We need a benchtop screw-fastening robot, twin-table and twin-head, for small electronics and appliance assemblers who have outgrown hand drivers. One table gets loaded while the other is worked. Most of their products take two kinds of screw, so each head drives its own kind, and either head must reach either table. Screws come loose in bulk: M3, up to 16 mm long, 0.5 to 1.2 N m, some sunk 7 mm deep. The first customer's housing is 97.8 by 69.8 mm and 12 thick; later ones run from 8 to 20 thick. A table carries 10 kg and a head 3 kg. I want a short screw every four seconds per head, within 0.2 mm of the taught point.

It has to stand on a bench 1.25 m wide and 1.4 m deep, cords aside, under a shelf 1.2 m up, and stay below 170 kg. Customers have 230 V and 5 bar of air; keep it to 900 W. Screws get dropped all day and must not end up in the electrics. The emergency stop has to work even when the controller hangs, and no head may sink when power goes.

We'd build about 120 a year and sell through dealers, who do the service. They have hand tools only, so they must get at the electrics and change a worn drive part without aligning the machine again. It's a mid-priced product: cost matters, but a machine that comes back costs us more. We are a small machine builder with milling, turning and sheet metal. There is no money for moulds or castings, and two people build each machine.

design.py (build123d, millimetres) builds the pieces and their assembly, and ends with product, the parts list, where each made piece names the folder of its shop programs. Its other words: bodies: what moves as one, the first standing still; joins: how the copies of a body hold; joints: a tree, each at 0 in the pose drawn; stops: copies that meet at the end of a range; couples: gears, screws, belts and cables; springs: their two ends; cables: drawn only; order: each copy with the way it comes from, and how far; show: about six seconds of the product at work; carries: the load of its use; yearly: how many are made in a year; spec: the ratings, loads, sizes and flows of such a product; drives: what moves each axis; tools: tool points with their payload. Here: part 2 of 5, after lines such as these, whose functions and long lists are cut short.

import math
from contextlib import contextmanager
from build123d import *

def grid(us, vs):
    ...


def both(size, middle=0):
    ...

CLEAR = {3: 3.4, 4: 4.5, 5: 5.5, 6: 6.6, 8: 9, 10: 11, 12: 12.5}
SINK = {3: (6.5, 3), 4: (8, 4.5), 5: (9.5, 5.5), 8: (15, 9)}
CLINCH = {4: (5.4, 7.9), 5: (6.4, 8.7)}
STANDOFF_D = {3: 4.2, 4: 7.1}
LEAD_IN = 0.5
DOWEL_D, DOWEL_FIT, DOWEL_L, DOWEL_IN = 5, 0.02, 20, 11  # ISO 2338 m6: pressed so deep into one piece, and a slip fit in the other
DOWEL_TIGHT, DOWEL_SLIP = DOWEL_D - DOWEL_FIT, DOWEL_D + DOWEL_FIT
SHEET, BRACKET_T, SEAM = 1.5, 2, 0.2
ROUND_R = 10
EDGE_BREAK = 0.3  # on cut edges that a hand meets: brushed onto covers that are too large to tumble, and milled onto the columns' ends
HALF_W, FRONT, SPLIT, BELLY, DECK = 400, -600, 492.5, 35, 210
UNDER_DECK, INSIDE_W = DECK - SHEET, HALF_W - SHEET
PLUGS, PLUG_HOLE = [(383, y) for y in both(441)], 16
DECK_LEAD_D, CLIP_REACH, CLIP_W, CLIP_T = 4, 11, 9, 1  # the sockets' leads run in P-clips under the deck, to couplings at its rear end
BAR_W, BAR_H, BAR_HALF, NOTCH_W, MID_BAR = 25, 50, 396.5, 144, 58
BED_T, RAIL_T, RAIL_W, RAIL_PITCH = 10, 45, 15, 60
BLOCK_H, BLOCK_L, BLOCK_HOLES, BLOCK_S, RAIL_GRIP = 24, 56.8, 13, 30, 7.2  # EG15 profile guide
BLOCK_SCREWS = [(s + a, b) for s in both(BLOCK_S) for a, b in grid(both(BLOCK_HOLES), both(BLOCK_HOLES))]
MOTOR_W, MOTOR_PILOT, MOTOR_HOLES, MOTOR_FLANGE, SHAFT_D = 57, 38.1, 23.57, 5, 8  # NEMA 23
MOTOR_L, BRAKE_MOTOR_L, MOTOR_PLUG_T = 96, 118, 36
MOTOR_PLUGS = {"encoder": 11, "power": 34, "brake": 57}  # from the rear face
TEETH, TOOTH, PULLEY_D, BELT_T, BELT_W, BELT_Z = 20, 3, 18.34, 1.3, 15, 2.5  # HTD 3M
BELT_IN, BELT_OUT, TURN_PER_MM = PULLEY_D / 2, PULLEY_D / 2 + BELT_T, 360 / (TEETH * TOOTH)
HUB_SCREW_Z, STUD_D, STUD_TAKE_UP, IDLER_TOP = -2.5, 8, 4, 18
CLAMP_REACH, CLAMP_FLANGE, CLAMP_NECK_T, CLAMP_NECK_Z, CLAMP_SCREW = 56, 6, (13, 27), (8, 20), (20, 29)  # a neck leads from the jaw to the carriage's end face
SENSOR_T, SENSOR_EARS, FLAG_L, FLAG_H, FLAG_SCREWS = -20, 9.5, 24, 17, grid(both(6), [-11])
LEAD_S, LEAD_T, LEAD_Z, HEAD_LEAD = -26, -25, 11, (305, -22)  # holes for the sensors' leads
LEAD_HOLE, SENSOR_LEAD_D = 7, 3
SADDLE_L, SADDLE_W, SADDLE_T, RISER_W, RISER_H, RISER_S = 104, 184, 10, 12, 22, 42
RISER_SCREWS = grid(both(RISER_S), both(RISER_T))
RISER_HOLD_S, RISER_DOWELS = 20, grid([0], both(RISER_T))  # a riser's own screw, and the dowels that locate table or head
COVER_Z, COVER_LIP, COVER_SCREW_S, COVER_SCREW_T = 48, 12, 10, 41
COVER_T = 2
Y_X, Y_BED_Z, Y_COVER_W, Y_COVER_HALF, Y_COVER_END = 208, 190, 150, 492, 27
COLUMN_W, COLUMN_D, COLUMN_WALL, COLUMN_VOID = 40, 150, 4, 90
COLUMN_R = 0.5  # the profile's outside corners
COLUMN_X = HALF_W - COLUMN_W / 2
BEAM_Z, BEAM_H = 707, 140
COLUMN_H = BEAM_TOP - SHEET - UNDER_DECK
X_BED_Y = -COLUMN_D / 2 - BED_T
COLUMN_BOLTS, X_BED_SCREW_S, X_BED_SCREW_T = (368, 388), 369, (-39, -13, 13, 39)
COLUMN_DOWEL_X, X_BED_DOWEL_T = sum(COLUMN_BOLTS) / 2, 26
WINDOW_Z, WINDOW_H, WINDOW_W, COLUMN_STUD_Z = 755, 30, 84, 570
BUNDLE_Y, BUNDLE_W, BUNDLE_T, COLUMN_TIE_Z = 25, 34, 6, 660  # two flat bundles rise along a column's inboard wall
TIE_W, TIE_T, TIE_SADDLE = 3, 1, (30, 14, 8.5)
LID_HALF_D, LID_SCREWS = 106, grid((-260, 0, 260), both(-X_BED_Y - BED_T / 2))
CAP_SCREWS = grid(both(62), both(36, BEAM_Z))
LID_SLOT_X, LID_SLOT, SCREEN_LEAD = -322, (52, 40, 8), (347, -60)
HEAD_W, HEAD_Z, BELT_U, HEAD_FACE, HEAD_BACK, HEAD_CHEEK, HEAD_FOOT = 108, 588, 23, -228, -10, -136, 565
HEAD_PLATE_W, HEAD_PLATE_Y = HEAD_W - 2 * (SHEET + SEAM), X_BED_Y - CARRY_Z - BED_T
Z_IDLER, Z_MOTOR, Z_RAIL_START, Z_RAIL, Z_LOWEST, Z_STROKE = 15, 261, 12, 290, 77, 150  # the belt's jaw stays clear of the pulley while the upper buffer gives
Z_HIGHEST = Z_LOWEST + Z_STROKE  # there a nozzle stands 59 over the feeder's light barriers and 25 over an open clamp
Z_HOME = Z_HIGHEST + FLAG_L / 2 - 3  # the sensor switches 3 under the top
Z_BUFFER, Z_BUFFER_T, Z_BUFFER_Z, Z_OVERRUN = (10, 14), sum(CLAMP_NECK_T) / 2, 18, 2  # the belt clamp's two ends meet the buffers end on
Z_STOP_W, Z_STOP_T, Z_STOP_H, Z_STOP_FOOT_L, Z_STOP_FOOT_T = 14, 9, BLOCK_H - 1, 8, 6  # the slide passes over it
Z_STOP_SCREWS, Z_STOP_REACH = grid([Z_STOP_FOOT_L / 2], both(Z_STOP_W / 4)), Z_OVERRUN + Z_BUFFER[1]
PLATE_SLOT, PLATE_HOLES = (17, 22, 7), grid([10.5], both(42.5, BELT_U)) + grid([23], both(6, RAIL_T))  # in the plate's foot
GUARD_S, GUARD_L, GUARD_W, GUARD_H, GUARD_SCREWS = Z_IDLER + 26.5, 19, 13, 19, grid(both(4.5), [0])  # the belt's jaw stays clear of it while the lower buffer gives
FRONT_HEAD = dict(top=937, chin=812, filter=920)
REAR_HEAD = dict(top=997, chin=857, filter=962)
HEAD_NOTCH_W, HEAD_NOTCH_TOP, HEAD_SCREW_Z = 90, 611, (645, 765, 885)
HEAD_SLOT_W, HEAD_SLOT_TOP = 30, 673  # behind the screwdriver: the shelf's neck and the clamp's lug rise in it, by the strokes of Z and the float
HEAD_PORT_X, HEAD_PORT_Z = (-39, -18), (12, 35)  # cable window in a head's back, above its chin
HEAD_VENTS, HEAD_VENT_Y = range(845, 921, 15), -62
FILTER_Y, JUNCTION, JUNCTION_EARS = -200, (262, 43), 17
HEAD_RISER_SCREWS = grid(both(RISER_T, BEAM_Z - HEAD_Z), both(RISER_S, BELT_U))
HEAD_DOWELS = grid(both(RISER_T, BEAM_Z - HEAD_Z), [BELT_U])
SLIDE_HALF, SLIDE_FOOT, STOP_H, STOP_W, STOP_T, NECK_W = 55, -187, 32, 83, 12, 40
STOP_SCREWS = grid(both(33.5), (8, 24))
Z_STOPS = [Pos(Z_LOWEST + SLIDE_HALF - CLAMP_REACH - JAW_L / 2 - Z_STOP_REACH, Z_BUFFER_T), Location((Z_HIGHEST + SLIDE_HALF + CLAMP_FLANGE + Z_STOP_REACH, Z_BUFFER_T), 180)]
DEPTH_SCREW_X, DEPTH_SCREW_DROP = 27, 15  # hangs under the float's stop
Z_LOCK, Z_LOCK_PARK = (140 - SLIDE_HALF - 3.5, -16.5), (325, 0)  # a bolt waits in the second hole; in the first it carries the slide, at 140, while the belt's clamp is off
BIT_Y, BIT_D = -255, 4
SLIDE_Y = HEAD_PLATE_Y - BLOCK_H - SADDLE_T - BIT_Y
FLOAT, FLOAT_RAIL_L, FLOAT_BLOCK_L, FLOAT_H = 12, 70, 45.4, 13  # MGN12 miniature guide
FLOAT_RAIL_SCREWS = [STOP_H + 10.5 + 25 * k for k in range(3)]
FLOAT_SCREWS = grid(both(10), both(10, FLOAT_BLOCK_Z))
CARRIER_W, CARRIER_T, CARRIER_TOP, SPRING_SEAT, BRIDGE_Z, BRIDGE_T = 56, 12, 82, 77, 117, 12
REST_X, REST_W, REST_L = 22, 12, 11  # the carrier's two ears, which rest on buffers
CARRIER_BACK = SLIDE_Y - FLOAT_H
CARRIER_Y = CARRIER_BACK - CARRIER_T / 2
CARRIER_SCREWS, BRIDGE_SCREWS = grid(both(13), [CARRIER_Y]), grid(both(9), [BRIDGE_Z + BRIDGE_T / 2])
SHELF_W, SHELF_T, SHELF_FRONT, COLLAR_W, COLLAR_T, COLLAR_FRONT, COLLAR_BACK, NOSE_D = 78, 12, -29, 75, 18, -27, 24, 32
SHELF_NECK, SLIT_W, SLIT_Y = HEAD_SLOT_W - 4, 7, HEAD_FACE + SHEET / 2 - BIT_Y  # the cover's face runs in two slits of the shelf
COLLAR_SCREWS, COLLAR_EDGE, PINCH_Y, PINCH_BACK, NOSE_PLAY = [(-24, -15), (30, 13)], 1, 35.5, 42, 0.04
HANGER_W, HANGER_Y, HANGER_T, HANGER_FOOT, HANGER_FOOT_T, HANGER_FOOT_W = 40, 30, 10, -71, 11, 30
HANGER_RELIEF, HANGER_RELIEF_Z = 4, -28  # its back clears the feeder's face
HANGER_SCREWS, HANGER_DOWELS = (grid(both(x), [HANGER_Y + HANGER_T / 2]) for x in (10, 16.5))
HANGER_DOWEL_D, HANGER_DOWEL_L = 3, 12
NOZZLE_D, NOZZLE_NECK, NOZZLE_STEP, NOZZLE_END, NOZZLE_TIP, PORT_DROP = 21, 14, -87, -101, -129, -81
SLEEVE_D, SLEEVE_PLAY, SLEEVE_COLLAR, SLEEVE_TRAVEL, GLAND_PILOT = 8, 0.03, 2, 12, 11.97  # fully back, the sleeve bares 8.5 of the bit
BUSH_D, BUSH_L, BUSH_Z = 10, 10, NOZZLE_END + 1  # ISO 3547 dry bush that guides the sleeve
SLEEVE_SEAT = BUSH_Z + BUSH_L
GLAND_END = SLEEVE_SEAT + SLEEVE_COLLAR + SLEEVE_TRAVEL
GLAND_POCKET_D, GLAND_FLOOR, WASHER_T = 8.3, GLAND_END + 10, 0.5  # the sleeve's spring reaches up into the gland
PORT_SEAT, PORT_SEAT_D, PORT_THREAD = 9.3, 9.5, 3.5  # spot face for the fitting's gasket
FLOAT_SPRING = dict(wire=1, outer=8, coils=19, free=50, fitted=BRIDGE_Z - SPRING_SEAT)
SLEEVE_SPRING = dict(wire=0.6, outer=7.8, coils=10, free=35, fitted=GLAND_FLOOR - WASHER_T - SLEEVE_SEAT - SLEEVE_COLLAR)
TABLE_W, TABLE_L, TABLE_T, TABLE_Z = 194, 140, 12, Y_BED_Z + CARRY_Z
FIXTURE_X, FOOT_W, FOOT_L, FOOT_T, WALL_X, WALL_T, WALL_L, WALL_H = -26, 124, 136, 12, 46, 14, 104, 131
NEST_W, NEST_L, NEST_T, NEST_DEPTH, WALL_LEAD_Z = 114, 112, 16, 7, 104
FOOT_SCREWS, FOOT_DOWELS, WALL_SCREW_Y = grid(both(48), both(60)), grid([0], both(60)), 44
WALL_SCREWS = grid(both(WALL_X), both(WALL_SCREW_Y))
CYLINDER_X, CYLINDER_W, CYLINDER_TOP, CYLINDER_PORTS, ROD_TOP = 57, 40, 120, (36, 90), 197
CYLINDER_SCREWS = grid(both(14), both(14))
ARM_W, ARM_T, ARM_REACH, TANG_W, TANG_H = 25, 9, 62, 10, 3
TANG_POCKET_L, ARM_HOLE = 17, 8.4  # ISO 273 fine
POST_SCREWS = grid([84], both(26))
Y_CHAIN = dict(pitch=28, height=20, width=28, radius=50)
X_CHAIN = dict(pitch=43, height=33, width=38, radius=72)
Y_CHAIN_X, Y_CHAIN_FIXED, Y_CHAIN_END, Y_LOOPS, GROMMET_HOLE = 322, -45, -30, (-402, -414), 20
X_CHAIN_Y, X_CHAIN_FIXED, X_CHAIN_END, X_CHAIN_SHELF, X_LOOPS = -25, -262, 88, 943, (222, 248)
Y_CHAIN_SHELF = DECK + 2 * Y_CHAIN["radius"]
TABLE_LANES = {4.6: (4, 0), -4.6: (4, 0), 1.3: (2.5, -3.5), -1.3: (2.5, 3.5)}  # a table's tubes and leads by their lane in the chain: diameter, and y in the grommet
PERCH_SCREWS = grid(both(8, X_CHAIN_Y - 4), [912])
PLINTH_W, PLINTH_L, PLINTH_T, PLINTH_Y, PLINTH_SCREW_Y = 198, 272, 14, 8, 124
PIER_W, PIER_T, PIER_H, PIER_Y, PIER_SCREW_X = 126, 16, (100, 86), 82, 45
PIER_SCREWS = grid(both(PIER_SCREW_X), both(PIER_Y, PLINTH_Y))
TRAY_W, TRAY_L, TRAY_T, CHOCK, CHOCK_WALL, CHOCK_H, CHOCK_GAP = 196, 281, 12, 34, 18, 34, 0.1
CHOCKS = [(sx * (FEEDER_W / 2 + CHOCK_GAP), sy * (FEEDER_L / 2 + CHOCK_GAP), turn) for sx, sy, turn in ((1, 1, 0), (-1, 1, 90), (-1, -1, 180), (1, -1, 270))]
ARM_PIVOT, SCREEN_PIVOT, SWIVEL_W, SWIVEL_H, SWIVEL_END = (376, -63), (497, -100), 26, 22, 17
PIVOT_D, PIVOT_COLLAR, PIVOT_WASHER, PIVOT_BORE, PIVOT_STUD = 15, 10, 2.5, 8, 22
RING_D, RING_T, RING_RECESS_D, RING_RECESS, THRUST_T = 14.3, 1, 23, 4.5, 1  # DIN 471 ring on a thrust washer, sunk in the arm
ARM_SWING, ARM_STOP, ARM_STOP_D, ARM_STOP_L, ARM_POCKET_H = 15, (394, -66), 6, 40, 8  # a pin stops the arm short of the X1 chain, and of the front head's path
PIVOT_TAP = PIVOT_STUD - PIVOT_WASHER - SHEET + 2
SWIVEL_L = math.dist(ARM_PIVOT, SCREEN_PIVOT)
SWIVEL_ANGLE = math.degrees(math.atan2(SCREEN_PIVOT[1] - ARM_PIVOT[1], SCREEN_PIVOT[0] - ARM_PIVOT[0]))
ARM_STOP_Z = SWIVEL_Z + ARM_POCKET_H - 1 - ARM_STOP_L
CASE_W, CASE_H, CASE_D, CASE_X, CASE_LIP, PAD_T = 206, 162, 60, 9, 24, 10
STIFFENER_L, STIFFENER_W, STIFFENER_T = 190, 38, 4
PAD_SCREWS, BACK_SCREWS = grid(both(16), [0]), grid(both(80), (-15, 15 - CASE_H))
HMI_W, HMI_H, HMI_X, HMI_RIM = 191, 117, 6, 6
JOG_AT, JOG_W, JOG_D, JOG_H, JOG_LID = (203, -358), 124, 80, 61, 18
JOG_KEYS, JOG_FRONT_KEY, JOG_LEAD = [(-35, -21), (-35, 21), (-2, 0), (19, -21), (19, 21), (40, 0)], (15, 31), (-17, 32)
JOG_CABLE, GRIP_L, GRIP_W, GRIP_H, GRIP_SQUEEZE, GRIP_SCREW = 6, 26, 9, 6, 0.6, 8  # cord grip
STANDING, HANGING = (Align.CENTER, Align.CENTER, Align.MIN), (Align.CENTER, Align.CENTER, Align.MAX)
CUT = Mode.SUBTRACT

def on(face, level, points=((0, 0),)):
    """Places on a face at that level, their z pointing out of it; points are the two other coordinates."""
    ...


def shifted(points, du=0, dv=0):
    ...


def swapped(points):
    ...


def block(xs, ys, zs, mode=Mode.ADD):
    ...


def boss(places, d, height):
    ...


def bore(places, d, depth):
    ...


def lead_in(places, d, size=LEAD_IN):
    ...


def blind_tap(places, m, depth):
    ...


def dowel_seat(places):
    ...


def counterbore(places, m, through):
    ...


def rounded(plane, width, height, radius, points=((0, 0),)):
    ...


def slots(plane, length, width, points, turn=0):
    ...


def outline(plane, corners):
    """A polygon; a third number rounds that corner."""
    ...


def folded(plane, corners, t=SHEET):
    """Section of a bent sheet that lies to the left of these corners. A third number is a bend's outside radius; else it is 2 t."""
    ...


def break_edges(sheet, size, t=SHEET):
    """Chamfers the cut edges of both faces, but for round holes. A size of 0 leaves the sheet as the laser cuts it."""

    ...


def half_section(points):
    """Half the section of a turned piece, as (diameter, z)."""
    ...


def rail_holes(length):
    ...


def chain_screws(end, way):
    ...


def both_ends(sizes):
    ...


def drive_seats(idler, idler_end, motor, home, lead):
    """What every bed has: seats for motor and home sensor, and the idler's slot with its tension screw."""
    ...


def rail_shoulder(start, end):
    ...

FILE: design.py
# ---------------------------------------------------------------- bridge


def make_column(edge_break=EDGE_BREAK):
    """Hollow extrusion that the cables rise in; its -x side looks inboard. Both columns are alike."""
    bed_holes = grid([X_BED_SCREW_S - COLUMN_X], [BEAM_Z + t - UNDER_DECK for t in X_BED_SCREW_T])
    with BuildPart() as column:
        with BuildSketch():
            RectangleRounded(COLUMN_W, COLUMN_D, COLUMN_R)
            Rectangle(COLUMN_W - 2 * COLUMN_WALL, COLUMN_VOID, mode=CUT)
        extrude(amount=COLUMN_H)
        if edge_break:
            with BuildSketch(Plane.XZ) as flank:
                Rectangle(COLUMN_W, COLUMN_H, align=(Align.CENTER, Align.MIN))
                chamfer(flank.vertices(), edge_break)
            extrude(amount=COLUMN_D, both=True, mode=Mode.INTERSECT)
        extrude(rounded(Plane.YZ.offset(-COLUMN_W / 2), WINDOW_W, WINDOW_H, 6, [(0, WINDOW_Z - UNDER_DECK)]), COLUMN_WALL, mode=CUT)
        blind_tap(on("-Z", 0, grid([x - COLUMN_X for x in COLUMN_BOLTS], both(MID_BAR))), 8, 24)
        blind_tap(on("+Z", COLUMN_H, [(ARM_PIVOT[0] - COLUMN_X, ARM_PIVOT[1])]), 12, PIVOT_TAP)
        dowel_seat(on("-Z", 0, grid([COLUMN_DOWEL_X - COLUMN_X], both(MID_BAR))))
        bore(on("-X", -COLUMN_W / 2, grid(both_ends(both((BUNDLE_W + TIE_T) / 2, BUNDLE_Y)), [COLUMN_TIE_Z - UNDER_DECK])), CLEAR[TIE_W], COLUMN_WALL)  # for two cable ties
        bore(on("+Z", COLUMN_H, shifted([ARM_STOP], -COLUMN_X)), ARM_STOP_D - DOWEL_FIT, UNDER_DECK + COLUMN_H - ARM_STOP_Z + 2)
        for face, side in (("-Y", -1), ("+Y", 1)):
            blind_tap(on(face, side * COLUMN_D / 2, bed_holes), 6, 12)
            dowel_seat(on(face, side * COLUMN_D / 2, [(X_BED_SCREW_S - COLUMN_X, BEAM_Z + X_BED_DOWEL_T - UNDER_DECK)]))
            blind_tap(on(face, side * COLUMN_D / 2, [(X_BED_SCREW_S - COLUMN_X, COLUMN_STUD_Z - UNDER_DECK)]), 4, 10)
        blind_tap(on("+X", COLUMN_W / 2, shifted(CAP_SCREWS, 0, -UNDER_DECK)), 4, 9)
    return column.part


def make_beam_lid(edge_break=EDGE_BREAK):
    """Both X chains lie on it."""
    with BuildPart() as lid:
        Box(2 * HALF_W, 2 * LID_HALF_D, SHEET, align=HANGING)
        break_edges(lid, edge_break)
        bore(on("+Z", 0, LID_SCREWS), CLEAR[4], SHEET)
        extrude(rounded(Plane.XY, *LID_SLOT, [(LID_SLOT_X, X_CHAIN_Y), (-LID_SLOT_X, -X_CHAIN_Y)]), -SHEET, mode=CUT)
        bore(on("+Z", 0, [(side * x, side * X_CHAIN_Y) for side in (-1, 1) for x in chain_screws(X_CHAIN_FIXED, -1)]), CLINCH[4][0], SHEET)
        bore(on("+Z", 0, [ARM_PIVOT]), CLEAR[12], SHEET)
        bore(on("+Z", 0, [ARM_STOP]), CLEAR[ARM_STOP_D], SHEET)
        bore(on("+Z", 0, [SCREEN_LEAD]), GROMMET_HOLE, SHEET)
    return lid.part


def make_beam_floor(edge_break=EDGE_BREAK):
    with BuildPart() as floor:
        Box(2 * (HALF_W - COLUMN_W) - 1, 2 * LID_HALF_D, SHEET, align=STANDING)
        break_edges(floor, edge_break)
        bore(on("+Z", SHEET, LID_SCREWS), CLEAR[4], SHEET)
    return floor.part


def make_beam_cap(edge_break=EDGE_BREAK):
    with BuildPart() as cap:
        extrude(rounded(Plane.XY, 2 * (COVER_Z - X_BED_Y), BEAM_H, 2 * COVER_T), SHEET)
        break_edges(cap, edge_break)
        bore(on("+Z", SHEET, shifted(CAP_SCREWS, 0, -BEAM_Z)), CLEAR[4], SHEET)
    return cap.part


# ---------------------------------------------------------------- heads


def head_plate(head):
    with BuildPart() as plate:
        block((0, head["top"] - HEAD_Z - 9), both(HEAD_PLATE_W / 2, BELT_U), (-BED_T, 0))
        rail_shoulder(Z_LOWEST - BLOCK_S, Z_HIGHEST + BLOCK_S)
        drive_seats(Z_IDLER, 0, Z_MOTOR, Z_HOME, HEAD_LEAD)
        bore(on("+Z", 0, [(Z_RAIL_START + Z_RAIL / 2 + s, RAIL_T) for s in rail_holes(Z_RAIL)]), 4, BED_T)
        bore([stop * Pos(hole) for stop, hole in grid(Z_STOPS, Z_STOP_SCREWS)], 3, BED_T)
        counterbore(on("+Z", 0, HEAD_RISER_SCREWS), 5, BED_T)
        bore(on("+Z", 0, HEAD_DOWELS), DOWEL_SLIP, BED_T)
        bore(on("+Z", 0, shifted(GUARD_SCREWS, GUARD_S)), 3, BED_T)
        extrude(slots(Plane.XY, *PLATE_SLOT[1:], [(PLATE_SLOT[0], BELT_U)]), -BED_T, mode=CUT)
        bore(on("+Z", 0, PLATE_HOLES), CLEAR[4], BED_T)
        bore(on("+Z", 0, grid(both(JUNCTION_EARS, JUNCTION[0]), [JUNCTION[1] - 6])), 3, BED_T)
        bore(on("+Z", 0, [Z_LOCK, Z_LOCK_PARK]), 5, BED_T)
        for face, side in (("-Y", -1), ("+Y", 1)):
            blind_tap(on(face, BELT_U + side * HEAD_PLATE_W / 2, grid([z - HEAD_Z for z in HEAD_SCREW_Z], [-BED_T / 2])), 4, 8)
    return plate.part


def make_front_head_plate():
    return head_plate(FRONT_HEAD)


def make_rear_head_plate():
    return head_plate(REAR_HEAD)


def make_nip_guard():
    """The head is open below: this fills the Z belt's loop above the idler, so that no finger is drawn in."""
    with BuildPart() as guard:
        extrude(rounded(Plane.XY, GUARD_L, GUARD_W, 2), GUARD_H)
        counterbore(on("+Z", GUARD_H, GUARD_SCREWS), 3, GUARD_H)
    return guard.part


def make_z_stop():
    """Holds a buffer along the Z travel, on its face at x = 0; its foot lies under the buffer."""
    with BuildPart() as stop:
        block((-Z_STOP_T, 0), both(Z_STOP_W / 2), (0, Z_STOP_H))
        block((0, Z_STOP_FOOT_L), both(Z_STOP_W / 2), (0, Z_STOP_FOOT_T))
        bore(on("+Z", Z_STOP_FOOT_T, Z_STOP_SCREWS), CLEAR[3], Z_STOP_FOOT_T)
        bore(on("+X", 0, [(0, Z_BUFFER_Z)]), 4, Z_STOP_T)
    return stop.part


def on_slide(points):
    """Points across and up from the shelf's underside, as they lie on the Z slide."""
    return [(SLIDE_FOOT + z, BELT_U - x) for x, z in points]


def make_z_slide():
    knee, near, far = SLIDE_FOOT + STOP_H, -22, 64
    (foot_a, foot_b), (neck_a, neck_b) = both(STOP_W / 2, BELT_U), both(NECK_W / 2, BELT_U)
    with BuildPart() as slide:
        extrude(outline(Plane.XY, [(SLIDE_FOOT, foot_a, 4), (knee, foot_a, 4), (knee, neck_a, 8), (-SLIDE_HALF, neck_a, 8), (-SLIDE_HALF, near, 4), (SLIDE_HALF, near, 4),
                                   (SLIDE_HALF, far, 4), (-SLIDE_HALF, far, 4), (-SLIDE_HALF, neck_b, 8), (knee, neck_b, 8), (knee, foot_b, 4), (SLIDE_FOOT, foot_b, 4)]), SADDLE_T, dir=(0, 0, 1))
        extrude(rounded(Plane.XY, 14, 36, 3.5, on_slide([(0, 17)])), SADDLE_T, mode=CUT)
        counterbore(on("+Z", SADDLE_T, shifted(BLOCK_SCREWS, 0, RAIL_T)), 4, SADDLE_T)
        blind_tap(on("+X", SLIDE_HALF, shifted([CLAMP_SCREW], 0, -BLOCK_H)), 5, 12)
        bore(on("+Z", SADDLE_T, FLAG_SCREWS + on_slide(grid([0], FLOAT_RAIL_SCREWS))), 3, SADDLE_T)
        counterbore(on("-Z", 0, on_slide(STOP_SCREWS + BRIDGE_SCREWS)), 4, SADDLE_T)
    return slide.part


def make_float_stop():
    """The float's carrier rests on two buffers on its upper edge."""
    with BuildPart() as stop:
        extrude(rounded(Plane.XZ, STOP_W, STOP_H, 4, [(0, STOP_H / 2)]), STOP_T)
        bore(on("+Y", 0, STOP_SCREWS), 4, STOP_T)
        blind_tap(on("+Z", STOP_H, grid(both(REST_X), [-STOP_T / 2])), 4, 10)
        blind_tap(on("-Z", 0, [(DEPTH_SCREW_X, -STOP_T / 2)]), 5, 12)
    return stop.part


def make_spring_bridge():
    with BuildPart() as bridge:
        block(both(15), (-8, SLIDE_Y - CARRIER_Y), (0, BRIDGE_T))
        bore(on("+Z", BRIDGE_T), 5, BRIDGE_T)
        blind_tap(on("+Y", SLIDE_Y - CARRIER_Y, shifted(BRIDGE_SCREWS, 0, -BRIDGE_Z)), 4, 9)
    return bridge.part


def make_float_carrier():
    with BuildPart() as carrier:
        block(both(CARRIER_W / 2), both(CARRIER_T / 2), (SHELF_T, CARRIER_TOP))
        for x in both(REST_X):
            block(both(REST_W / 2, x), (CARRIER_T / 2, CARRIER_T / 2 + REST_L), (STOP_H + Z_BUFFER[1], CARRIER_TOP))
        counterbore(on("-Y", -CARRIER_T / 2, FLOAT_SCREWS), 3, CARRIER_T)
        bore(on("+Z", CARRIER_TOP), FLOAT_SPRING["outer"] + 1, CARRIER_TOP - SPRING_SEAT)
        blind_tap(on("-Z", SHELF_T, shifted(CARRIER_SCREWS, 0, -CARRIER_Y)), 5, 11)
    return carrier.part


def make_driver_shelf():
    """Its bore pilots the screwdriver's nose and two dowels locate the nozzle's bracket, so that bit and nozzle are in line."""
    half = SHELF_W / 2
    with BuildPart() as shelf:
        extrude(outline(Plane.XY, [(-half, SHELF_FRONT, 3), (half, SHELF_FRONT, 3), (half, CARRIER_BACK), (-half, CARRIER_BACK)]), SHELF_T)
        extrude(slots(Plane.XY, SHELF_W - SHELF_NECK, SLIT_W, grid(both(half), [SLIT_Y])), SHELF_T, mode=CUT)
        bore(on("+Z", SHELF_T), NOSE_D + NOSE_PLAY, SHELF_T)
        lead_in(on("+Z", SHELF_T), NOSE_D + NOSE_PLAY)
        bore(on("+Z", SHELF_T, HANGER_DOWELS), HANGER_DOWEL_D + DOWEL_FIT, SHELF_T)
        bore(on("+Z", SHELF_T, COLLAR_SCREWS + CARRIER_SCREWS), CLEAR[5], SHELF_T)
        counterbore(on("+Z", SHELF_T, HANGER_SCREWS), 4, SHELF_T)
    return shelf.part


def make_driver_clamp():
    """Slit collar round the screwdriver's nose; the lug with the pinch screw reaches through the cover's slot."""
    half, lug, pinch = COLLAR_W / 2, SHELF_NECK / 2, [(PINCH_Y, COLLAR_T / 2)]
    side = [(half, COLLAR_FRONT, 9), (half, COLLAR_BACK), (lug, COLLAR_BACK, 4.5), (lug, PINCH_BACK)]
    with BuildPart() as clamp:
        extrude(outline(Plane.XY, side + [(-x, *rest) for x, *rest in side[::-1]]), COLLAR_T)
        chamfer(clamp.faces().sort_by(Axis.Z)[-1].edges(), COLLAR_EDGE)
        bore(on("+Z", COLLAR_T), NOSE_D, COLLAR_T)
        lead_in(on("+Z", COLLAR_T), NOSE_D)
        block(both(1), (0, PINCH_BACK), (0, COLLAR_T), CUT)
        bore(on("+Z", COLLAR_T, COLLAR_SCREWS), 5, COLLAR_T)
        bore(on("+X", lug, pinch), CLEAR[5], lug)
        bore(on("-X", -lug, pinch), 5, lug)
    return clamp.part


def make_nozzle_bracket():
    back, sole, instep = HANGER_Y + HANGER_T, HANGER_FOOT, HANGER_FOOT + HANGER_FOOT_T
    with BuildPart() as bracket:
        extrude(outline(Plane.YZ, [(-15, sole), (back, sole), (back, 0), (HANGER_Y, 0), (HANGER_Y, instep, 9), (-15, instep)]), HANGER_W / 2, both=True)
        for side in (-1, 1):
            waist = [(side * HANGER_FOOT_W / 2, -16), (side * HANGER_FOOT_W / 2, 15, 6), (side * HANGER_W, 15), (side * HANGER_W, -16)]
            extrude(outline(Plane.XY.offset(sole), waist), HANGER_FOOT_T, dir=(0, 0, 1), mode=CUT)
        block(both(HANGER_W), (back - HANGER_RELIEF, back), (sole, HANGER_RELIEF_Z), CUT)
        extrude(slots(Plane.XZ.offset(-HANGER_Y), 30, 13, [(0, -22)], 90), HANGER_T, dir=(0, 1, 0), mode=CUT)
        bore(on("+Z", instep), 12, HANGER_FOOT_T)
        bore(on("+Z", 0, HANGER_DOWELS), HANGER_DOWEL_D - DOWEL_FIT, HANGER_DOWEL_L / 2 + 2)
        blind_tap(on("+Z", 0, HANGER_SCREWS), 4, 11)
    return bracket.part


NOZZLE_PROFILE = [(NOZZLE_NECK - 1, NOZZLE_END), (NOZZLE_NECK, NOZZLE_END + LEAD_IN), (NOZZLE_NECK, NOZZLE_STEP), (NOZZLE_D - 1, NOZZLE_STEP), (NOZZLE_D, NOZZLE_STEP + LEAD_IN),
                  (NOZZLE_D, HANGER_FOOT - LEAD_IN), (NOZZLE_D - 1, HANGER_FOOT)]
GLAND_SEAT = HANGER_FOOT + HANGER_FOOT_T
GLAND_PROFILE = [(11, GLAND_END), (12, GLAND_END + LEAD_IN), (12, HANGER_FOOT + 2), (10.6, HANGER_FOOT + 2), (10.6, HANGER_FOOT + 4), (GLAND_PILOT, HANGER_FOOT + 4), (GLAND_PILOT, GLAND_SEAT), (24, GLAND_SEAT),
                 (24, GLAND_SEAT + 2.5), (23, GLAND_SEAT + 3)]
SLEEVE_TOP = SLEEVE_SEAT + SLEEVE_COLLAR + 3
SLEEVE_PROFILE = [(7, NOZZLE_TIP), (SLEEVE_D - SLEEVE_PLAY, NOZZLE_TIP + 3), (SLEEVE_D - SLEEVE_PLAY, SLEEVE_SEAT), (BUSH_D, SLEEVE_SEAT), (BUSH_D, SLEEVE_SEAT + SLEEVE_COLLAR), (6.4, SLEEVE_SEAT + SLEEVE_COLLAR),
                  (6.4, SLEEVE_TOP - 0.3), (5.8, SLEEVE_TOP)]
NOZZLE_CHAMBER, NOZZLE_THREAD, SEAL_D, SEAL_DEPTH, SLEEVE_BORE, HEAD_POCKET = 11, 7, 6.6, 1.9, 5, (5.8, 2.5)  # the pocket takes an ISO 7045 M3 pan head
NOZZLE_MOUTH, GLAND_BORE, POCKET_LEAD = 8.5, 4.3, 0.3
BIT_TIP = NOZZLE_TIP + HEAD_POCKET[1] + 1  # the bit waits behind the head's seat, and enters the recess as the sleeve slides back


def make_nozzle_body():
    with BuildPart() as body:
        revolve(half_section([(NOZZLE_MOUTH, NOZZLE_END), *NOZZLE_PROFILE, (12, HANGER_FOOT), (12, HANGER_FOOT - NOZZLE_THREAD), (NOZZLE_CHAMBER, HANGER_FOOT - NOZZLE_THREAD),
                              (NOZZLE_CHAMBER, SLEEVE_SEAT), (BUSH_D, SLEEVE_SEAT), (BUSH_D, BUSH_Z), (NOZZLE_MOUTH, BUSH_Z)]), Axis.Z)
        port = on("-X", -NOZZLE_D / 2, [(0, PORT_DROP)])
        bore(port, PORT_SEAT_D, NOZZLE_D / 2 - PORT_SEAT)
        bore(port, 5, NOZZLE_D / 2)
    return body.part

def make_nozzle_gland():
    """Screws into the nozzle's body through the bracket, with anaerobic sealant that also locks it, and holds the O-ring round the bit. Its end stops the sleeve."""
    with BuildPart() as gland:
        revolve(half_section([(0, GLAND_END), *GLAND_PROFILE, (0, GLAND_PROFILE[-1][1])]), Axis.Z)
        bore(on("-Z", GLAND_END), GLAND_BORE, 20)
        bore(on("-Z", GLAND_END), GLAND_POCKET_D, GLAND_FLOOR - GLAND_END)
        bore(on("-Z", GLAND_FLOOR), SEAL_D, SEAL_DEPTH)
        bore(on("+Z", GLAND_SEAT + 3, grid(both(9), [0])), 2.5, 3)  # for a pin spanner
    return gland.part


def make_nozzle_sleeve():
    with BuildPart() as sleeve:
        revolve(half_section([(SLEEVE_BORE, NOZZLE_TIP), *SLEEVE_PROFILE, (SLEEVE_BORE, SLEEVE_TOP)]), Axis.Z)
        bore(on("-Z", NOZZLE_TIP), *HEAD_POCKET)
        lead_in(on("-Z", NOZZLE_TIP), HEAD_POCKET[0], POCKET_LEAD)
    return sleeve.part


def coil_spring(spring):
    with BuildPart() as coil:
        Cylinder(spring["outer"] / 2, spring["fitted"], align=STANDING)
        Cylinder(spring["outer"] / 2 - spring["wire"], spring["fitted"], align=STANDING, mode=CUT)
    return coil.part


def make_float_spring():
    return coil_spring(FLOAT_SPRING)


def make_sleeve_spring():
    return coil_spring(SLEEVE_SPRING)


def head_cover(head):
    """Face, top and back of a head, in one strip."""
    top, chin = head["top"], head["chin"]
    with BuildPart() as cover:
        extrude(folded(Plane.YZ, [(HEAD_BACK, chin), (HEAD_BACK, top, ROUND_R), (HEAD_FACE, top, ROUND_R), (HEAD_FACE, HEAD_FOOT)]), HEAD_W / 2 - SHEET, both=True)
        for width, height, radius in ((HEAD_NOTCH_W, HEAD_NOTCH_TOP, 6), (HEAD_SLOT_W, HEAD_SLOT_TOP, 2)):
            extrude(rounded(Plane.XZ.offset(-HEAD_FACE), width, 2 * (height - HEAD_FOOT), radius, [(0, HEAD_FOOT)]), SHEET, both=True, mode=CUT)
        (far, near), (sill, lintel) = HEAD_PORT_X, (chin + z for z in HEAD_PORT_Z)
        way_out = [(0, chin), (0, lintel, 2), (far, lintel, 2), (far, sill, 2), (near, sill, 2), (near, chin + 23, 2), (-10, chin + 23, 2), (-10, chin)]
        extrude(outline(Plane.XZ.offset(-HEAD_BACK), way_out), SHEET, both=True, mode=CUT)
    return cover.part


def head_cheek(head, chain_side, edge_break):
    top, chin = head["top"], head["chin"]
    with BuildPart() as cheek:
        extrude(outline(Plane.YZ, [(HEAD_FACE, HEAD_FOOT), (HEAD_CHEEK, HEAD_FOOT, 3), (HEAD_CHEEK, chin, 5), (HEAD_BACK, chin), (HEAD_BACK, top, ROUND_R), (HEAD_FACE, top, ROUND_R)]), SHEET)
        bore(on("+X", SHEET, grid([HEAD_PLATE_Y + BED_T / 2], HEAD_SCREW_Z)), CLEAR[4], SHEET)
        extrude(slots(Plane.YZ, 26, 4, grid([HEAD_VENT_Y], [z + top - FRONT_HEAD["top"] for z in HEAD_VENTS])), SHEET, mode=CUT)
        break_edges(cheek, edge_break)
        if chain_side:
            bore(on("+X", SHEET, PERCH_SCREWS), CLINCH[4][0], SHEET)
        else:
            bore(on("+X", SHEET, [(FILTER_Y, head["filter"])]), CLINCH[5][0], SHEET)
    return cheek.part


def make_front_head_cover():
    return head_cover(FRONT_HEAD)


def make_rear_head_cover():
    return head_cover(REAR_HEAD)


def make_front_chain_cheek(edge_break=EDGE_BREAK):
    return head_cheek(FRONT_HEAD, True, edge_break)


def make_front_tube_cheek(edge_break=EDGE_BREAK):
    return head_cheek(FRONT_HEAD, False, edge_break)


def make_rear_chain_cheek(edge_break=EDGE_BREAK):
    return head_cheek(REAR_HEAD, True, edge_break)


def make_rear_tube_cheek(edge_break=EDGE_BREAK):
    return head_cheek(REAR_HEAD, False, edge_break)


def make_x_chain_bracket():
    reach = X_CHAIN_END - HEAD_W / 2
    with BuildPart() as bracket:
        extrude(folded(Plane.XZ, [(reach, 0), (0, 0), (0, -40)], BRACKET_T), X_CHAIN["width"] / 2, both=True)
        bore(on("+Z", 0, grid(chain_screws(reach, -1), [0])), CLINCH[4][0], BRACKET_T)
        bore(on("-X", 0, shifted(PERCH_SCREWS, -X_CHAIN_Y, -X_CHAIN_SHELF)), CLEAR[4], BRACKET_T)
    return bracket.part


# ---------------------------------------------------------------- tables, fixtures and pedestals


def make_table():
    with BuildPart() as table:
        Box(TABLE_W, TABLE_L, TABLE_T, align=STANDING)
        counterbore(on("+Z", TABLE_T, swapped(RISER_SCREWS)), 5, TABLE_T)
        bore(on("+Z", TABLE_T, shifted(FOOT_SCREWS, FIXTURE_X)), 5, TABLE_T)
        bore(on("+Z", TABLE_T, shifted(FOOT_DOWELS, FIXTURE_X)), DOWEL_TIGHT, TABLE_T)
        bore(on("+Z", TABLE_T, swapped(RISER_DOWELS)), DOWEL_SLIP, TABLE_T)
        bore(on("+Z", TABLE_T, POST_SCREWS), 4, TABLE_T)
        counterbore(on("-Z", 0, shifted(CYLINDER_SCREWS, CYLINDER_X)), 5, TABLE_T)
    return table.part


def make_fixture_foot():
    with BuildPart() as foot:
        extrude(rounded(Plane.XY, FOOT_W, FOOT_L, 2), FOOT_T)
        counterbore(on("+Z", FOOT_T, FOOT_SCREWS), 5, FOOT_T)
        bore(on("+Z", FOOT_T, FOOT_DOWELS), DOWEL_D + 0.1, FOOT_T)
        counterbore(on("-Z", 0, WALL_SCREWS), 4, FOOT_T)
    return foot.part


def make_fixture_wall():
    with BuildPart() as wall:
        Box(WALL_T, WALL_L, WALL_H, align=STANDING)
        for face, z in (("-Z", 0), ("+Z", WALL_H)):
            blind_tap(on(face, z, grid([0], both(WALL_SCREW_Y))), 4, 12)
        bore(on("+X", WALL_T / 2, [(0, WALL_LEAD_Z)]), 6.5, WALL_T)
    return wall.part


def make_fixture_nest():
    """Locates the workpiece; a finger notch opens it in front and behind."""
    half = [(49, -35, 4), (49, 35, 4), (38, 35, 4), (38, 45, 4), (-14, 45, 3), (-14, NEST_L), (-38, NEST_L), (-38, 35, 4)]
    with BuildPart() as nest:
        extrude(rounded(Plane.XY, NEST_W, NEST_L, 4), NEST_T)
        extrude(outline(Plane.XY.offset(NEST_T), half + [(-x, -y, *r) for x, y, *r in half]), NEST_DEPTH, dir=(0, 0, -1), mode=CUT)
        extrude(rounded(Plane.XY.offset(NEST_T), 56, 44, 8), -NEST_DEPTH - 2, mode=CUT)
        counterbore(on("+Z", NEST_T, WALL_SCREWS), 4, NEST_T)
        bore(on("+Z", NEST_T), 6, NEST_T)
    return nest.part


def make_clamp_arm():
    """Steel, since it sits on the end of the cylinder's rod alone. A pocket takes the rod's flats, which run along the arm."""
    with BuildPart() as arm:
        extrude(rounded(Plane.XY, ARM_W, ARM_REACH + ARM_W, 2, [(0, ARM_REACH / 2)]), ARM_T)
        extrude(rounded(Plane.XY, TANG_W, TANG_POCKET_L, 3.5), TANG_H, mode=CUT)
        bore(on("+Z", ARM_T), ARM_HOLE, ARM_T)
        bore(on("+Z", ARM_T, [(0, ARM_REACH)]), 4, ARM_T)
    return arm.part


def make_y_chain_bracket():
    upright, shelf, reach = TABLE_W / 2 - 1, Y_CHAIN_SHELF - TABLE_Z - TABLE_T, Y_CHAIN_X - Y_X
    with BuildPart() as bracket:
        section = [(CYLINDER_X + CYLINDER_W / 2 + 1, 0), (upright, 0), (upright, shelf - BRACKET_T), (reach + Y_CHAIN["width"] / 2, shelf - BRACKET_T)]
        extrude(folded(Plane.XZ, section, BRACKET_T), 33, both=True)
        bore(on("+Z", BRACKET_T, POST_SCREWS), CLEAR[4], BRACKET_T)
        bore(on("+Z", shelf, [(reach, side * y) for side in (-1, 1) for y in chain_screws(Y_CHAIN_END, 1)]), CLINCH[4][0], BRACKET_T)
    return bracket.part


def make_pedestal_foot():
    with BuildPart() as foot:
        extrude(rounded(Plane.XY, PLINTH_W, PLINTH_L, 12), PLINTH_T)
        extrude(slots(Plane.XY, 36, 6.5, grid([0], both(PLINTH_L / 2)), 90), PLINTH_T, mode=CUT)
        bore(on("+Z", PLINTH_T, grid(both(86), both(110))), 6.6, PLINTH_T)
        counterbore(on("-Z", 0, shifted(PIER_SCREWS, 0, -PLINTH_Y)), 5, PLINTH_T)
    return foot.part


def pedestal_wall(height):
    with BuildPart() as wall:
        Box(PIER_W, PIER_T, height, align=STANDING)
        for face, z in (("-Z", 0), ("+Z", height)):
            blind_tap(on(face, z, grid(both(PIER_SCREW_X), [0])), 5, 16)
    return wall.part


def make_front_pedestal_wall():
    return pedestal_wall(PIER_H[0])


def make_rear_pedestal_wall():
    return pedestal_wall(PIER_H[1])


def chock_screws():
    return [Location((x, y, 0), (0, 0, turn)) * Pos(CHOCK_WALL / 2, CHOCK_WALL / 2) for x, y, turn in CHOCKS]


def make_feeder_tray():
    with BuildPart() as tray:
        extrude(rounded(Plane.XY, TRAY_W, TRAY_L, 3), TRAY_T)
        extrude(slots(Plane.XY, 30, 6.5, grid([0], both(TRAY_L / 2)), 90), TRAY_T, mode=CUT)
        counterbore(on("+Z", TRAY_T, PIER_SCREWS), 5, TRAY_T)
        bore([Pos(0, 0, TRAY_T) * at for at in chock_screws()], 5, TRAY_T)
    return tray.part


def make_corner_block():
    """Takes a corner of the feeder, which lies at its origin."""
    near = CHOCK_WALL - CHOCK
    with BuildPart() as chock:
        extrude(outline(Plane.XY, [(near, 0), (0, 0), (0, near), (CHOCK_WALL, near), (CHOCK_WALL, CHOCK_WALL), (near, CHOCK_WALL)]), CHOCK_H, dir=(0, 0, 1))
        bore(on("+Z", CHOCK_H), 9, CHOCK_H)  # corner relief
        counterbore(on("+Z", CHOCK_H, [(CHOCK_WALL / 2, CHOCK_WALL / 2)]), 5, CHOCK_H)
    return chock.part


# ---------------------------------------------------------------- screen mount

JOURNAL_D, RING_Z = PIVOT_D - 0.05, PIVOT_COLLAR + SWIVEL_H - RING_RECESS + THRUST_T
PIVOT_GROOVE = (RING_D, RING_Z, RING_Z + RING_T + 0.1)
PIVOT_PROFILE = [(11, -PIVOT_STUD), (12, LEAD_IN - PIVOT_STUD), (12, -2), (10.6, -2), (10.6, 0), (22, 0), (22, PIVOT_COLLAR), (JOURNAL_D, PIVOT_COLLAR), (JOURNAL_D, PIVOT_GROOVE[1]), PIVOT_GROOVE[:2],
                 PIVOT_GROOVE[::2], (JOURNAL_D, PIVOT_GROOVE[2]), (JOURNAL_D, PIVOT_COLLAR + SWIVEL_H - 1), (JOURNAL_D - 1, PIVOT_COLLAR + SWIVEL_H - 0.5)]


def make_pivot_pin():
    """Hollow for the screen's cable, and screwed in with threadlocker; a retaining ring in its groove keeps it in the arm."""
    with BuildPart() as pin:
        revolve(half_section([(PIVOT_BORE, PIVOT_PROFILE[0][1]), *PIVOT_PROFILE, (PIVOT_BORE, PIVOT_PROFILE[-1][1])]), Axis.Z)
        bore(on("-Y", -11, [(0, PIVOT_COLLAR / 2)]), 4.2, 4)  # for a hook spanner
    return pin.part


def make_screen_arm():
    """The stop pin stands in a pocket underneath, whose two long walls end the swing."""
    pivots = grid((0, SWIVEL_L), [0])
    first, last = ((Vector(ARM_STOP) - Vector(ARM_PIVOT)).rotate(Axis.Z, -SWIVEL_ANGLE - swing) for swing in (0, ARM_SWING))
    with BuildPart() as arm:
        extrude(rounded(Plane.XY, SWIVEL_L + 2 * SWIVEL_END, SWIVEL_W, 8, [(SWIVEL_L / 2, 0)]), SWIVEL_H)
        bore(on("+Z", SWIVEL_H, pivots), PIVOT_D, SWIVEL_H)
        lead_in(on("-Z", 0, pivots), PIVOT_D)
        bore(on("+Z", SWIVEL_H, pivots), RING_RECESS_D, RING_RECESS)
        extrude(rounded(Plane.XY, 13, first.Y - last.Y + ARM_STOP_D, 3.5, [(first + last) / 2]), ARM_POCKET_H, mode=CUT)
        bore(on("-Y", -SWIVEL_W / 2, shifted(pivots, 0, SWIVEL_H / 2)), 4, SWIVEL_W / 2)
    return arm.part


def make_screen_pad():
    with BuildPart() as pad:
        extrude(rounded(Plane.XY, 44, 28, 2), PAD_T)
        bore(on("+Z", PAD_T), 12, PAD_T)
        bore(on("+Z", PAD_T, PAD_SCREWS), 4, PAD_T)
    return pad.part


def make_screen_case():
    """Hangs from its origin, under the pivot."""
    front, back = both(CASE_D / 2)
    with BuildPart() as case:
        section = [(back, -CASE_LIP), (back, 0), (front, 0, ROUND_R), (front, -CASE_H, ROUND_R), (back, -CASE_H), (back, CASE_LIP - CASE_H)]
        extrude(folded(Plane.YZ.offset(CASE_X), section), CASE_W / 2 - SHEET, both=True)
        extrude(rounded(Plane.XZ.offset(-front), HMI_W - 2 * HMI_RIM + 1, HMI_H - 2 * HMI_RIM + 1, 1, [(HMI_X, -CASE_H / 2)]), SHEET, both=True, mode=CUT)
        bore(on("+Z", 0), CLEAR[12], SHEET)
        bore(on("+Z", 0, PAD_SCREWS), CLEAR[4], SHEET)
        bore(on("+Y", back, shifted(BACK_SCREWS, CASE_X)), CLINCH[4][0], SHEET)
    return case.part


def make_screen_stiffener():
    """Welded under the case's roof; it carries a push on the screen from the sides to the pivot."""
    with BuildPart() as bar:
        extrude(rounded(Plane.XY, STIFFENER_L, STIFFENER_W, 3, [(CASE_X, 0)]), -STIFFENER_T)
        bore(on("+Z", 0), CLEAR[12], STIFFENER_T)
        bore(on("+Z", 0, PAD_SCREWS), CLEAR[4], STIFFENER_T)
    return bar.part


def make_screen_side():
    front, back = both(CASE_D / 2)
    with BuildPart() as side:
        extrude(outline(Plane.YZ, [(front, -CASE_H, ROUND_R), (back, -CASE_H, 2 * SHEET), (back, 0, 2 * SHEET), (front, 0, ROUND_R)]), SHEET)
    return side.part


def make_screen_back():
    with BuildPart() as back:
        extrude(rounded(Plane.XZ, CASE_W - 4, CASE_H - 8, 3, [(0, -CASE_H / 2)]), -SHEET)
        bore(on("+Y", SHEET, BACK_SCREWS), CLEAR[4], SHEET)
        extrude(slots(Plane.XZ, 50, 4, grid(range(-48, 49, 12), [-CASE_H / 2]), 90), -SHEET, mode=CUT)
    return back.part


# ---------------------------------------------------------------- jog box

JOG_WALL, JOG_POSTS, KEY_HOLE, KEY_DEPTH = 2.5, grid(both(JOG_W / 2 - 7), both(JOG_D / 2 - 7)), 16.4, 13
GRIP_Y = JOG_WALL + GRIP_W / 2 + SEAM - JOG_D / 2
GRIP_SCREWS = grid(both(GRIP_SCREW), [0])


def jog_shell(height, floor):
    """Half of the box, open away from its floor, with a post in each corner."""
    extrude(rounded(Plane.XY, JOG_W, JOG_D, 4), height)
    extrude(rounded(Plane.XY.offset(floor), JOG_W - 2 * JOG_WALL, JOG_D - 2 * JOG_WALL, 2), height, mode=CUT)
    extrude(rounded(Plane.XY, 11, 11, 3, JOG_POSTS), height)


def make_jog_box():
    top = JOG_H - JOG_LID
    with BuildPart() as box:
        jog_shell(top, JOG_WALL)
        bore(on("+Z", top, JOG_POSTS), 2.3, 12)
        bore(on("-Y", -JOG_D / 2, [JOG_FRONT_KEY]), KEY_HOLE, JOG_WALL)
        x, z = JOG_LEAD
        block(both(GRIP_L / 2, x), (JOG_WALL - JOG_D / 2, GRIP_Y + GRIP_W / 2), (JOG_WALL, z))
        bore(on("+Z", z, shifted(GRIP_SCREWS, x, GRIP_Y)), 2.3, 10)
        bore(on("-Y", -JOG_D / 2, [JOG_LEAD]), JOG_CABLE - GRIP_SQUEEZE, 2 * GRIP_W)
        bore(on("-Y", -JOG_D / 2, [JOG_LEAD]), JOG_CABLE + 1, JOG_WALL)
    return box.part


def make_cord_clamp():
    with BuildPart() as clamp:
        extrude(rounded(Plane.XY, GRIP_L, GRIP_W, 1), GRIP_H)
        bore(on("-Y", -GRIP_W / 2), JOG_CABLE - GRIP_SQUEEZE, GRIP_W)
        bore(on("+Z", GRIP_H, GRIP_SCREWS), 3.3, GRIP_H)
    return clamp.part


def make_jog_lid():
    with BuildPart() as lid:
        jog_shell(JOG_LID, -JOG_WALL)
        chamfer(lid.faces().sort_by(Axis.Z)[-1].edges(), 1)
        bore(on("+Z", JOG_LID, JOG_POSTS), 3.3, JOG_LID)
        bore(on("+Z", JOG_LID, JOG_POSTS), 7, JOG_LID - 11)
        bore(on("+Z", JOG_LID, JOG_KEYS), KEY_HOLE, JOG_WALL)
    return lid.part


# ---------------------------------------------------------------- standard parts

CAP_HEAD = {3: (5.5, 2.5), 4: (7, 3), 5: (8.5, 4), 6: (10, 5), 8: (13, 6)}
BUTTON_HEAD = {3: (5.7, 1.65, 2), 4: (7.6, 2.2, 2.5), 5: (9.5, 2.75, 3)}
NUTS = {3: (5.5, 2.4), 4: (7, 3.2), 5: (8, 4.7), 6: (10, 5.2), 16: (19, 3), 22: (25, 4)}
THIN_NUTS = {6: (10, 3), 12: (18, 6)}
WASHERS = {5: (5.3, 10, 1), 12: (13, 24, PIVOT_WASHER)}
SMALL_WASHERS = {4: (4.3, 8, WASHER_T)}  # ISO 7092
THICK_WASHERS = {6: (6.4, 17, 3)}  # DIN 7349, which bridges an idler's slot
SPRING_WASHERS = {8: (8.4, 18, 2)}  # DIN 6796, as pressed flat
SERRATED_WASHERS = {5: (5.3, 9, 0.6), 6: (6.4, 10, 0.7), 8: (8.4, 13, 0.8)}  # as pressed flat; they fit a counterbore, and their teeth cut through the anodising


def hexagon(z, flats):
    with BuildSketch(Plane.XY.offset(z)) as sketch:
        RegularPolygon(flats / 2, 6, major_radius=False)
    return sketch.sketch


def turned(*points):
    with BuildPart() as piece:
        revolve(half_section(points), Axis.Z)
    return piece.part


def make_cap_screw(m, length):
    d, key = CAP_HEAD[m]
    with BuildPart() as screw:
        revolve(half_section([(0, -length), (m, -length), (m, 0), (d, 0), (d, 0.9 * m), (0.9 * d, m), (0, m)]), Axis.Z)
        extrude(hexagon(m, key), -0.55 * m, mode=CUT)
    return screw.part


def make_button_screw(m, length):
    d, height, key = BUTTON_HEAD[m]
    with BuildPart() as screw:
        revolve(half_section([(0, -length), (m, -length), (m, 0), (d, 0), (d, 0.15 * height), (0.8 * d, 0.65 * height), (0.45 * d, height), (0, height)]), Axis.Z)
        extrude(hexagon(height, key), -0.6 * height, mode=CUT)
    return screw.part


def make_hex_bolt(m, length):
    with BuildPart() as bolt:
        Cylinder(m / 2, length, align=HANGING)
        extrude(hexagon(0, NUTS[m][0]), 0.7 * m)
    return bolt.part


def make_set_screw(m, length):
    with BuildPart() as screw:
        Cylinder(m / 2, length, align=HANGING)
        extrude(hexagon(0, m / 2), -0.4 * length, mode=CUT)
    return screw.part


def make_tapping_screw(length):
    return turned((0, -length), (2.9, -length), (2.9, 0), (5.6, 0), (5.6, 1), (3.2, 2.4), (0, 2.4))


def make_nut(m, sizes=NUTS):
    flats, height = sizes[m]
    with BuildPart() as nut:
        extrude(hexagon(0, flats), height)
        bore(on("+Z", height), m, height)
    return nut.part


def make_washer(m, sizes=WASHERS):
    hole, d, t = sizes[m]
    return turned((hole, 0), (d, 0), (d, t), (hole, t))


def make_clinch_nut(m):
    shank, d = CLINCH[m]
    return turned((m, -0.9), (shank, -0.9), (shank, 0), (d, 0), (d, 2), (m, 2))


def make_clinch_stud(m, length):
    return turned((0, 0), (m, 0), (m, length), (0, length))


def make_standoff(m, length):
    return turned((m, 0), (STANDOFF_D[m], 0), (STANDOFF_D[m], length), (m, length))


def make_dowel(d, length):
    return turned((0, 0), (0.8 * d, 0), (d, 0.1 * d), (d, length - 0.1 * d), (0.8 * d, length), (0, length))


def make_thrust_washer():
    return turned((PIVOT_D + 0.2, 0), (22, 0), (22, THRUST_T), (PIVOT_D + 0.2, THRUST_T))


def make_retaining_ring():
    with BuildPart() as ring:
        with BuildSketch():
            Circle(RING_D / 2 + 2)
            with Locations(*grid([RING_D / 2 + 1.5], both(2.6))):
                Circle(1.8)
                Circle(0.85, mode=CUT)
            Circle(RING_D / 2, mode=CUT)
            with Locations((RING_D / 2, 0)):
                Rectangle(8, 1.8, mode=CUT)
        extrude(amount=RING_T)
    return ring.part


def make_dry_bush():
    tight = BUSH_D + 0.04
    return turned((SLEEVE_D, 0), (BUSH_D - 0.6, 0), (tight, 0.8), (tight, BUSH_L), (SLEEVE_D, BUSH_L))


def make_edge_strip():
    """Grips a sheet's edge, which runs along x at its origin."""
    with BuildPart() as strip:
        block(both(8), both(SHEET / 2 + 1), (-4, 1))
        block(both(8), both(SHEET / 2 - 0.1), (-4, 0), CUT)
    return strip.part


def make_cable_tie():
    """Round the sill of a head's cable window, its edge strip and the cable on it."""
    low, high, half, band = -HEAD_PORT_Z[0], 6.5, 4.6, 1
    with BuildPart() as tie:
        for grow, mode in ((band, Mode.ADD), (0, CUT)):
            side = [(SHEET / 2 + grow, low - grow), (half + grow, 1), (half + grow, high + grow, 2 + grow)]
            extrude(outline(Plane.YZ, side + [(-y, *rest) for y, *rest in side[::-1]]), 1.5, both=True, mode=mode)
        block(both(2.5), both(2), (low - 5, low - band / 2))
    return tie.part


def make_bundle_tie(width, height, arch):
    """Drawn shut in the y-z plane, with its head under the straight side."""
    with BuildPart() as tie:
        for grow, mode in ((TIE_T, Mode.ADD), (0, CUT)):
            side = [(width / 2 + grow, -grow), (width / 2 + grow, height + grow, arch + grow)]
            extrude(outline(Plane.YZ, side + [(-y, *rest) for y, *rest in side[::-1]]), TIE_W / 2, both=True, mode=mode)
        block(both(2.5), (5, 9), (-TIE_T - 4, -TIE_T / 2))
    return tie.part


def make_tie_saddle():
    length, width, height = TIE_SADDLE
    with BuildPart() as saddle:
        extrude(rounded(Plane.XY, width, length, 2), height)
        block(both(TIE_W / 2 + 0.5), both(length), (height - COLUMN_WALL - TIE_T - 0.2, height - COLUMN_WALL), CUT)
        with Locations(on("+Z", height)):
            CounterBoreHole(CLEAR[4] / 2, SINK[4][0] / 2, height - 1, height)
    return saddle.part


def make_p_clip(d):
    """Round a lead or coupling that runs along y."""
    middle = [(CLIP_REACH, CLIP_T + d / 2)]
    with BuildPart() as clip:
        block((-5, CLIP_REACH), both(CLIP_W / 2), (0, 2 * CLIP_T))
        boss(on("+Y", -CLIP_W / 2, middle), d + 2 * CLIP_T, CLIP_W)
        bore(on("+Y", CLIP_W / 2, middle), d, CLIP_W)
        bore(on("+Z", 2 * CLIP_T), CLEAR[4], 2 * CLIP_T)
    return clip.part


def make_e_clip():
    with BuildPart() as clip:
        Cylinder(4.5, 0.7, align=STANDING)
        bore(on("+Z", 0.7), 4, 0.7)
        block((0, 5), both(1.7), (0, 0.7), CUT)
    return clip.part


def make_o_ring():
    with BuildPart() as ring:
        Torus(BIT_D / 2 + 0.75, 0.75)
    return ring.part


def make_foot():
    return turned((0, -BELLY), (50, -BELLY, 2), (44, -14), (24, -10), (24, 0), (10, 0), (10, 20), (0, 20))


def make_hole_plug():
    return turned((0, -5), (PLUG_HOLE - 1, -5), (PLUG_HOLE + 1, -SHEET), (PLUG_HOLE, -SHEET), (PLUG_HOLE, 0), (20, 0), (19, 0.6), (0, 0.6))


def make_grommet():
    return turned((15, -SHEET - 2), (24, -SHEET - 2), (24, -SHEET), (GROMMET_HOLE, -SHEET), (GROMMET_HOLE, 0), (24, 0), (24, 2), (15, 2))


def make_table_grommet():
    """Closed below by a membrane, which is pierced for each tube and lead of a table."""
    with BuildPart() as grommet:
        add(make_grommet())
        boss(on("+Z", -SHEET - 2), 16, 1)
        for x, (d, y) in TABLE_LANES.items():
            bore(on("+Z", -SHEET - 1, [(x, y)]), d, 1)
    return grommet.part


def make_lead_bush():
    """Slit, so that it goes round a home sensor's lead; its collar lies on the Y bed."""
    tight = LEAD_HOLE + 0.04
    return turned((SENSOR_LEAD_D, -BED_T), (LEAD_HOLE - 0.6, -BED_T), (tight, 1 - BED_T), (tight, 0), (10, 0), (10, 1), (SENSOR_LEAD_D, 1))


def make_edge_grommet():
    lip, wall = 3, 1
    with BuildPart() as strip:
        extrude(rounded(Plane.XY.offset(wall), *(size + grow for size, grow in zip(LID_SLOT, (2 * lip, 2 * lip, lip)))), -SHEET - 2 * wall)
        block(both(LID_SLOT[0]), both(LID_SLOT[1]), (-SHEET, 0), CUT)
        extrude(rounded(Plane.XY, *LID_SLOT), -SHEET)
        extrude(rounded(Plane.XY, *(size - shrink for size, shrink in zip(LID_SLOT, (2 * wall, 2 * wall, wall)))), 2 * SHEET, both=True, mode=CUT)
    return strip.part


def make_buffer(d, length, m):
    return turned((0, -8), (m, -8), (m, 0), (d, 0), (d, length, 2), (0, length))


# ---------------------------------------------------------------- guides, motors and belts


def waisted(half, height, play=0):
    """Section of a profile rail with its two ball tracks."""
    side = [(half + play, 0), (half + play, 0.45 * height), (half + play - 1.2, 0.6 * height), (half + play, 0.75 * height), (half + play, height + play)]
    return outline(Plane.YZ, side + [(-y, z) for y, z in side[::-1]])


def make_rail(length):
    with BuildPart() as rail:
        extrude(waisted(RAIL_W / 2, 12.5), length / 2, both=True)
        with Locations(on("+Z", 12.5, grid(rail_holes(length), [0]))):
            CounterBoreHole(2.25, 3.75, 12.5 - RAIL_GRIP, 12.5)
    return rail.part


def make_rail_block():
    with BuildPart() as carriage:
        block(both(20), both(17), (4.5, BLOCK_H))
        block(both(BLOCK_L / 2), both(16.5), (4.5, BLOCK_H - 1))
        extrude(waisted(RAIL_W / 2, 12.5, 0.05), BLOCK_L, both=True, mode=CUT)
        bore(on("+Z", BLOCK_H, grid(both(BLOCK_HOLES), both(BLOCK_HOLES))), 4, 6)
    return carriage.part


def make_float_rail():
    with BuildPart() as rail:
        extrude(waisted(6, 8), FLOAT_RAIL_L / 2, both=True)
        with Locations(on("+Z", 8, grid((-25, 0, 25), [0]))):
            CounterBoreHole(1.75, 3, 4.5, 8)
    return rail.part


def make_float_block():
    with BuildPart() as carriage:
        block(both(16), both(13.5), (3, FLOAT_H))
        block(both(FLOAT_BLOCK_L / 2), both(13), (3, FLOAT_H - 0.5))
        extrude(waisted(6, 8, 0.05), FLOAT_BLOCK_L, both=True, mode=CUT)
        bore(on("+Z", FLOAT_H, grid(both(10), both(10))), 3, 3.5)
    return carriage.part


def make_motor(length):
    """Stator with its flange at z = 0, and encoder (and brake) behind."""
    corners = grid(both(MOTOR_HOLES), both(MOTOR_HOLES))
    with BuildPart() as motor:
        extrude(rounded(Plane.XY, MOTOR_W, MOTOR_W, 4), 22 - length)
        extrude(rounded(Plane.XY.offset(-MOTOR_FLANGE), 16, 16, 4, grid(both(MOTOR_HOLES + 3), both(MOTOR_HOLES + 3))), -length, mode=CUT)
        bore(on("+Z", 0, corners), 5.2, MOTOR_FLANGE)
        boss(on("+Z", 0), MOTOR_PILOT, 1.6)
        boss(on("+Z", -length), 52, 22)
        plugs = [z - length for lead, z in MOTOR_PLUGS.items() if lead != "brake" or length == BRAKE_MOTOR_L]
        boss(on("+Y", MOTOR_PLUG_T - 12, grid([0], plugs)), 12, 12)
        bore(on("+Z", 2), SHAFT_D + 0.05, 68)
        bore(on("+Z", -12), 30.5, 42)
    return motor.part


def make_rotor():
    with BuildPart() as rotor:
        revolve(half_section([(0, -65), (SHAFT_D, -65), (SHAFT_D, -53.9), (30, -53.9), (30, -12.1), (SHAFT_D, -12.1), (SHAFT_D, 29.5), (SHAFT_D - 1, 30), (0, 30)]), Axis.Z)
        block((SHAFT_D / 2 - 0.5, SHAFT_D), both(SHAFT_D), (4, 30), CUT)
    return rotor.part


def toothed_wheel():
    low, high = BELT_Z - 0.5, BELT_Z + BELT_W + 0.5
    revolve(half_section([(0, low - 1), (24, low - 1), (24, low), (PULLEY_D, low), (PULLEY_D, high), (24, high), (24, high + 1), (0, high + 1)]), Axis.Z)
    bore([Pos(0, 0, high) * at for at in PolarLocations(BELT_IN - 0.3, TEETH)], 1.9, high - low)


def make_pulley():
    with BuildPart() as pulley:
        toothed_wheel()
        boss(on("+Z", -6), 18, 7)
        bore(on("+Z", 20), SHAFT_D, 26)
        bore(on("+X", 9, [(0, HUB_SCREW_Z)]), 4, 9)
    return pulley.part


def make_idler():
    with BuildPart() as idler:
        toothed_wheel()
        bore(on("+Z", 20), 13, 20)
    return idler.part


def make_idler_bearings():
    """Two sealed 695 bearings and the sleeve between them."""
    return turned((5, 2), (12.95, 2), (12.95, 6), (7, 6), (7, IDLER_TOP - 4), (12.95, IDLER_TOP - 4), (12.95, IDLER_TOP), (5, IDLER_TOP))
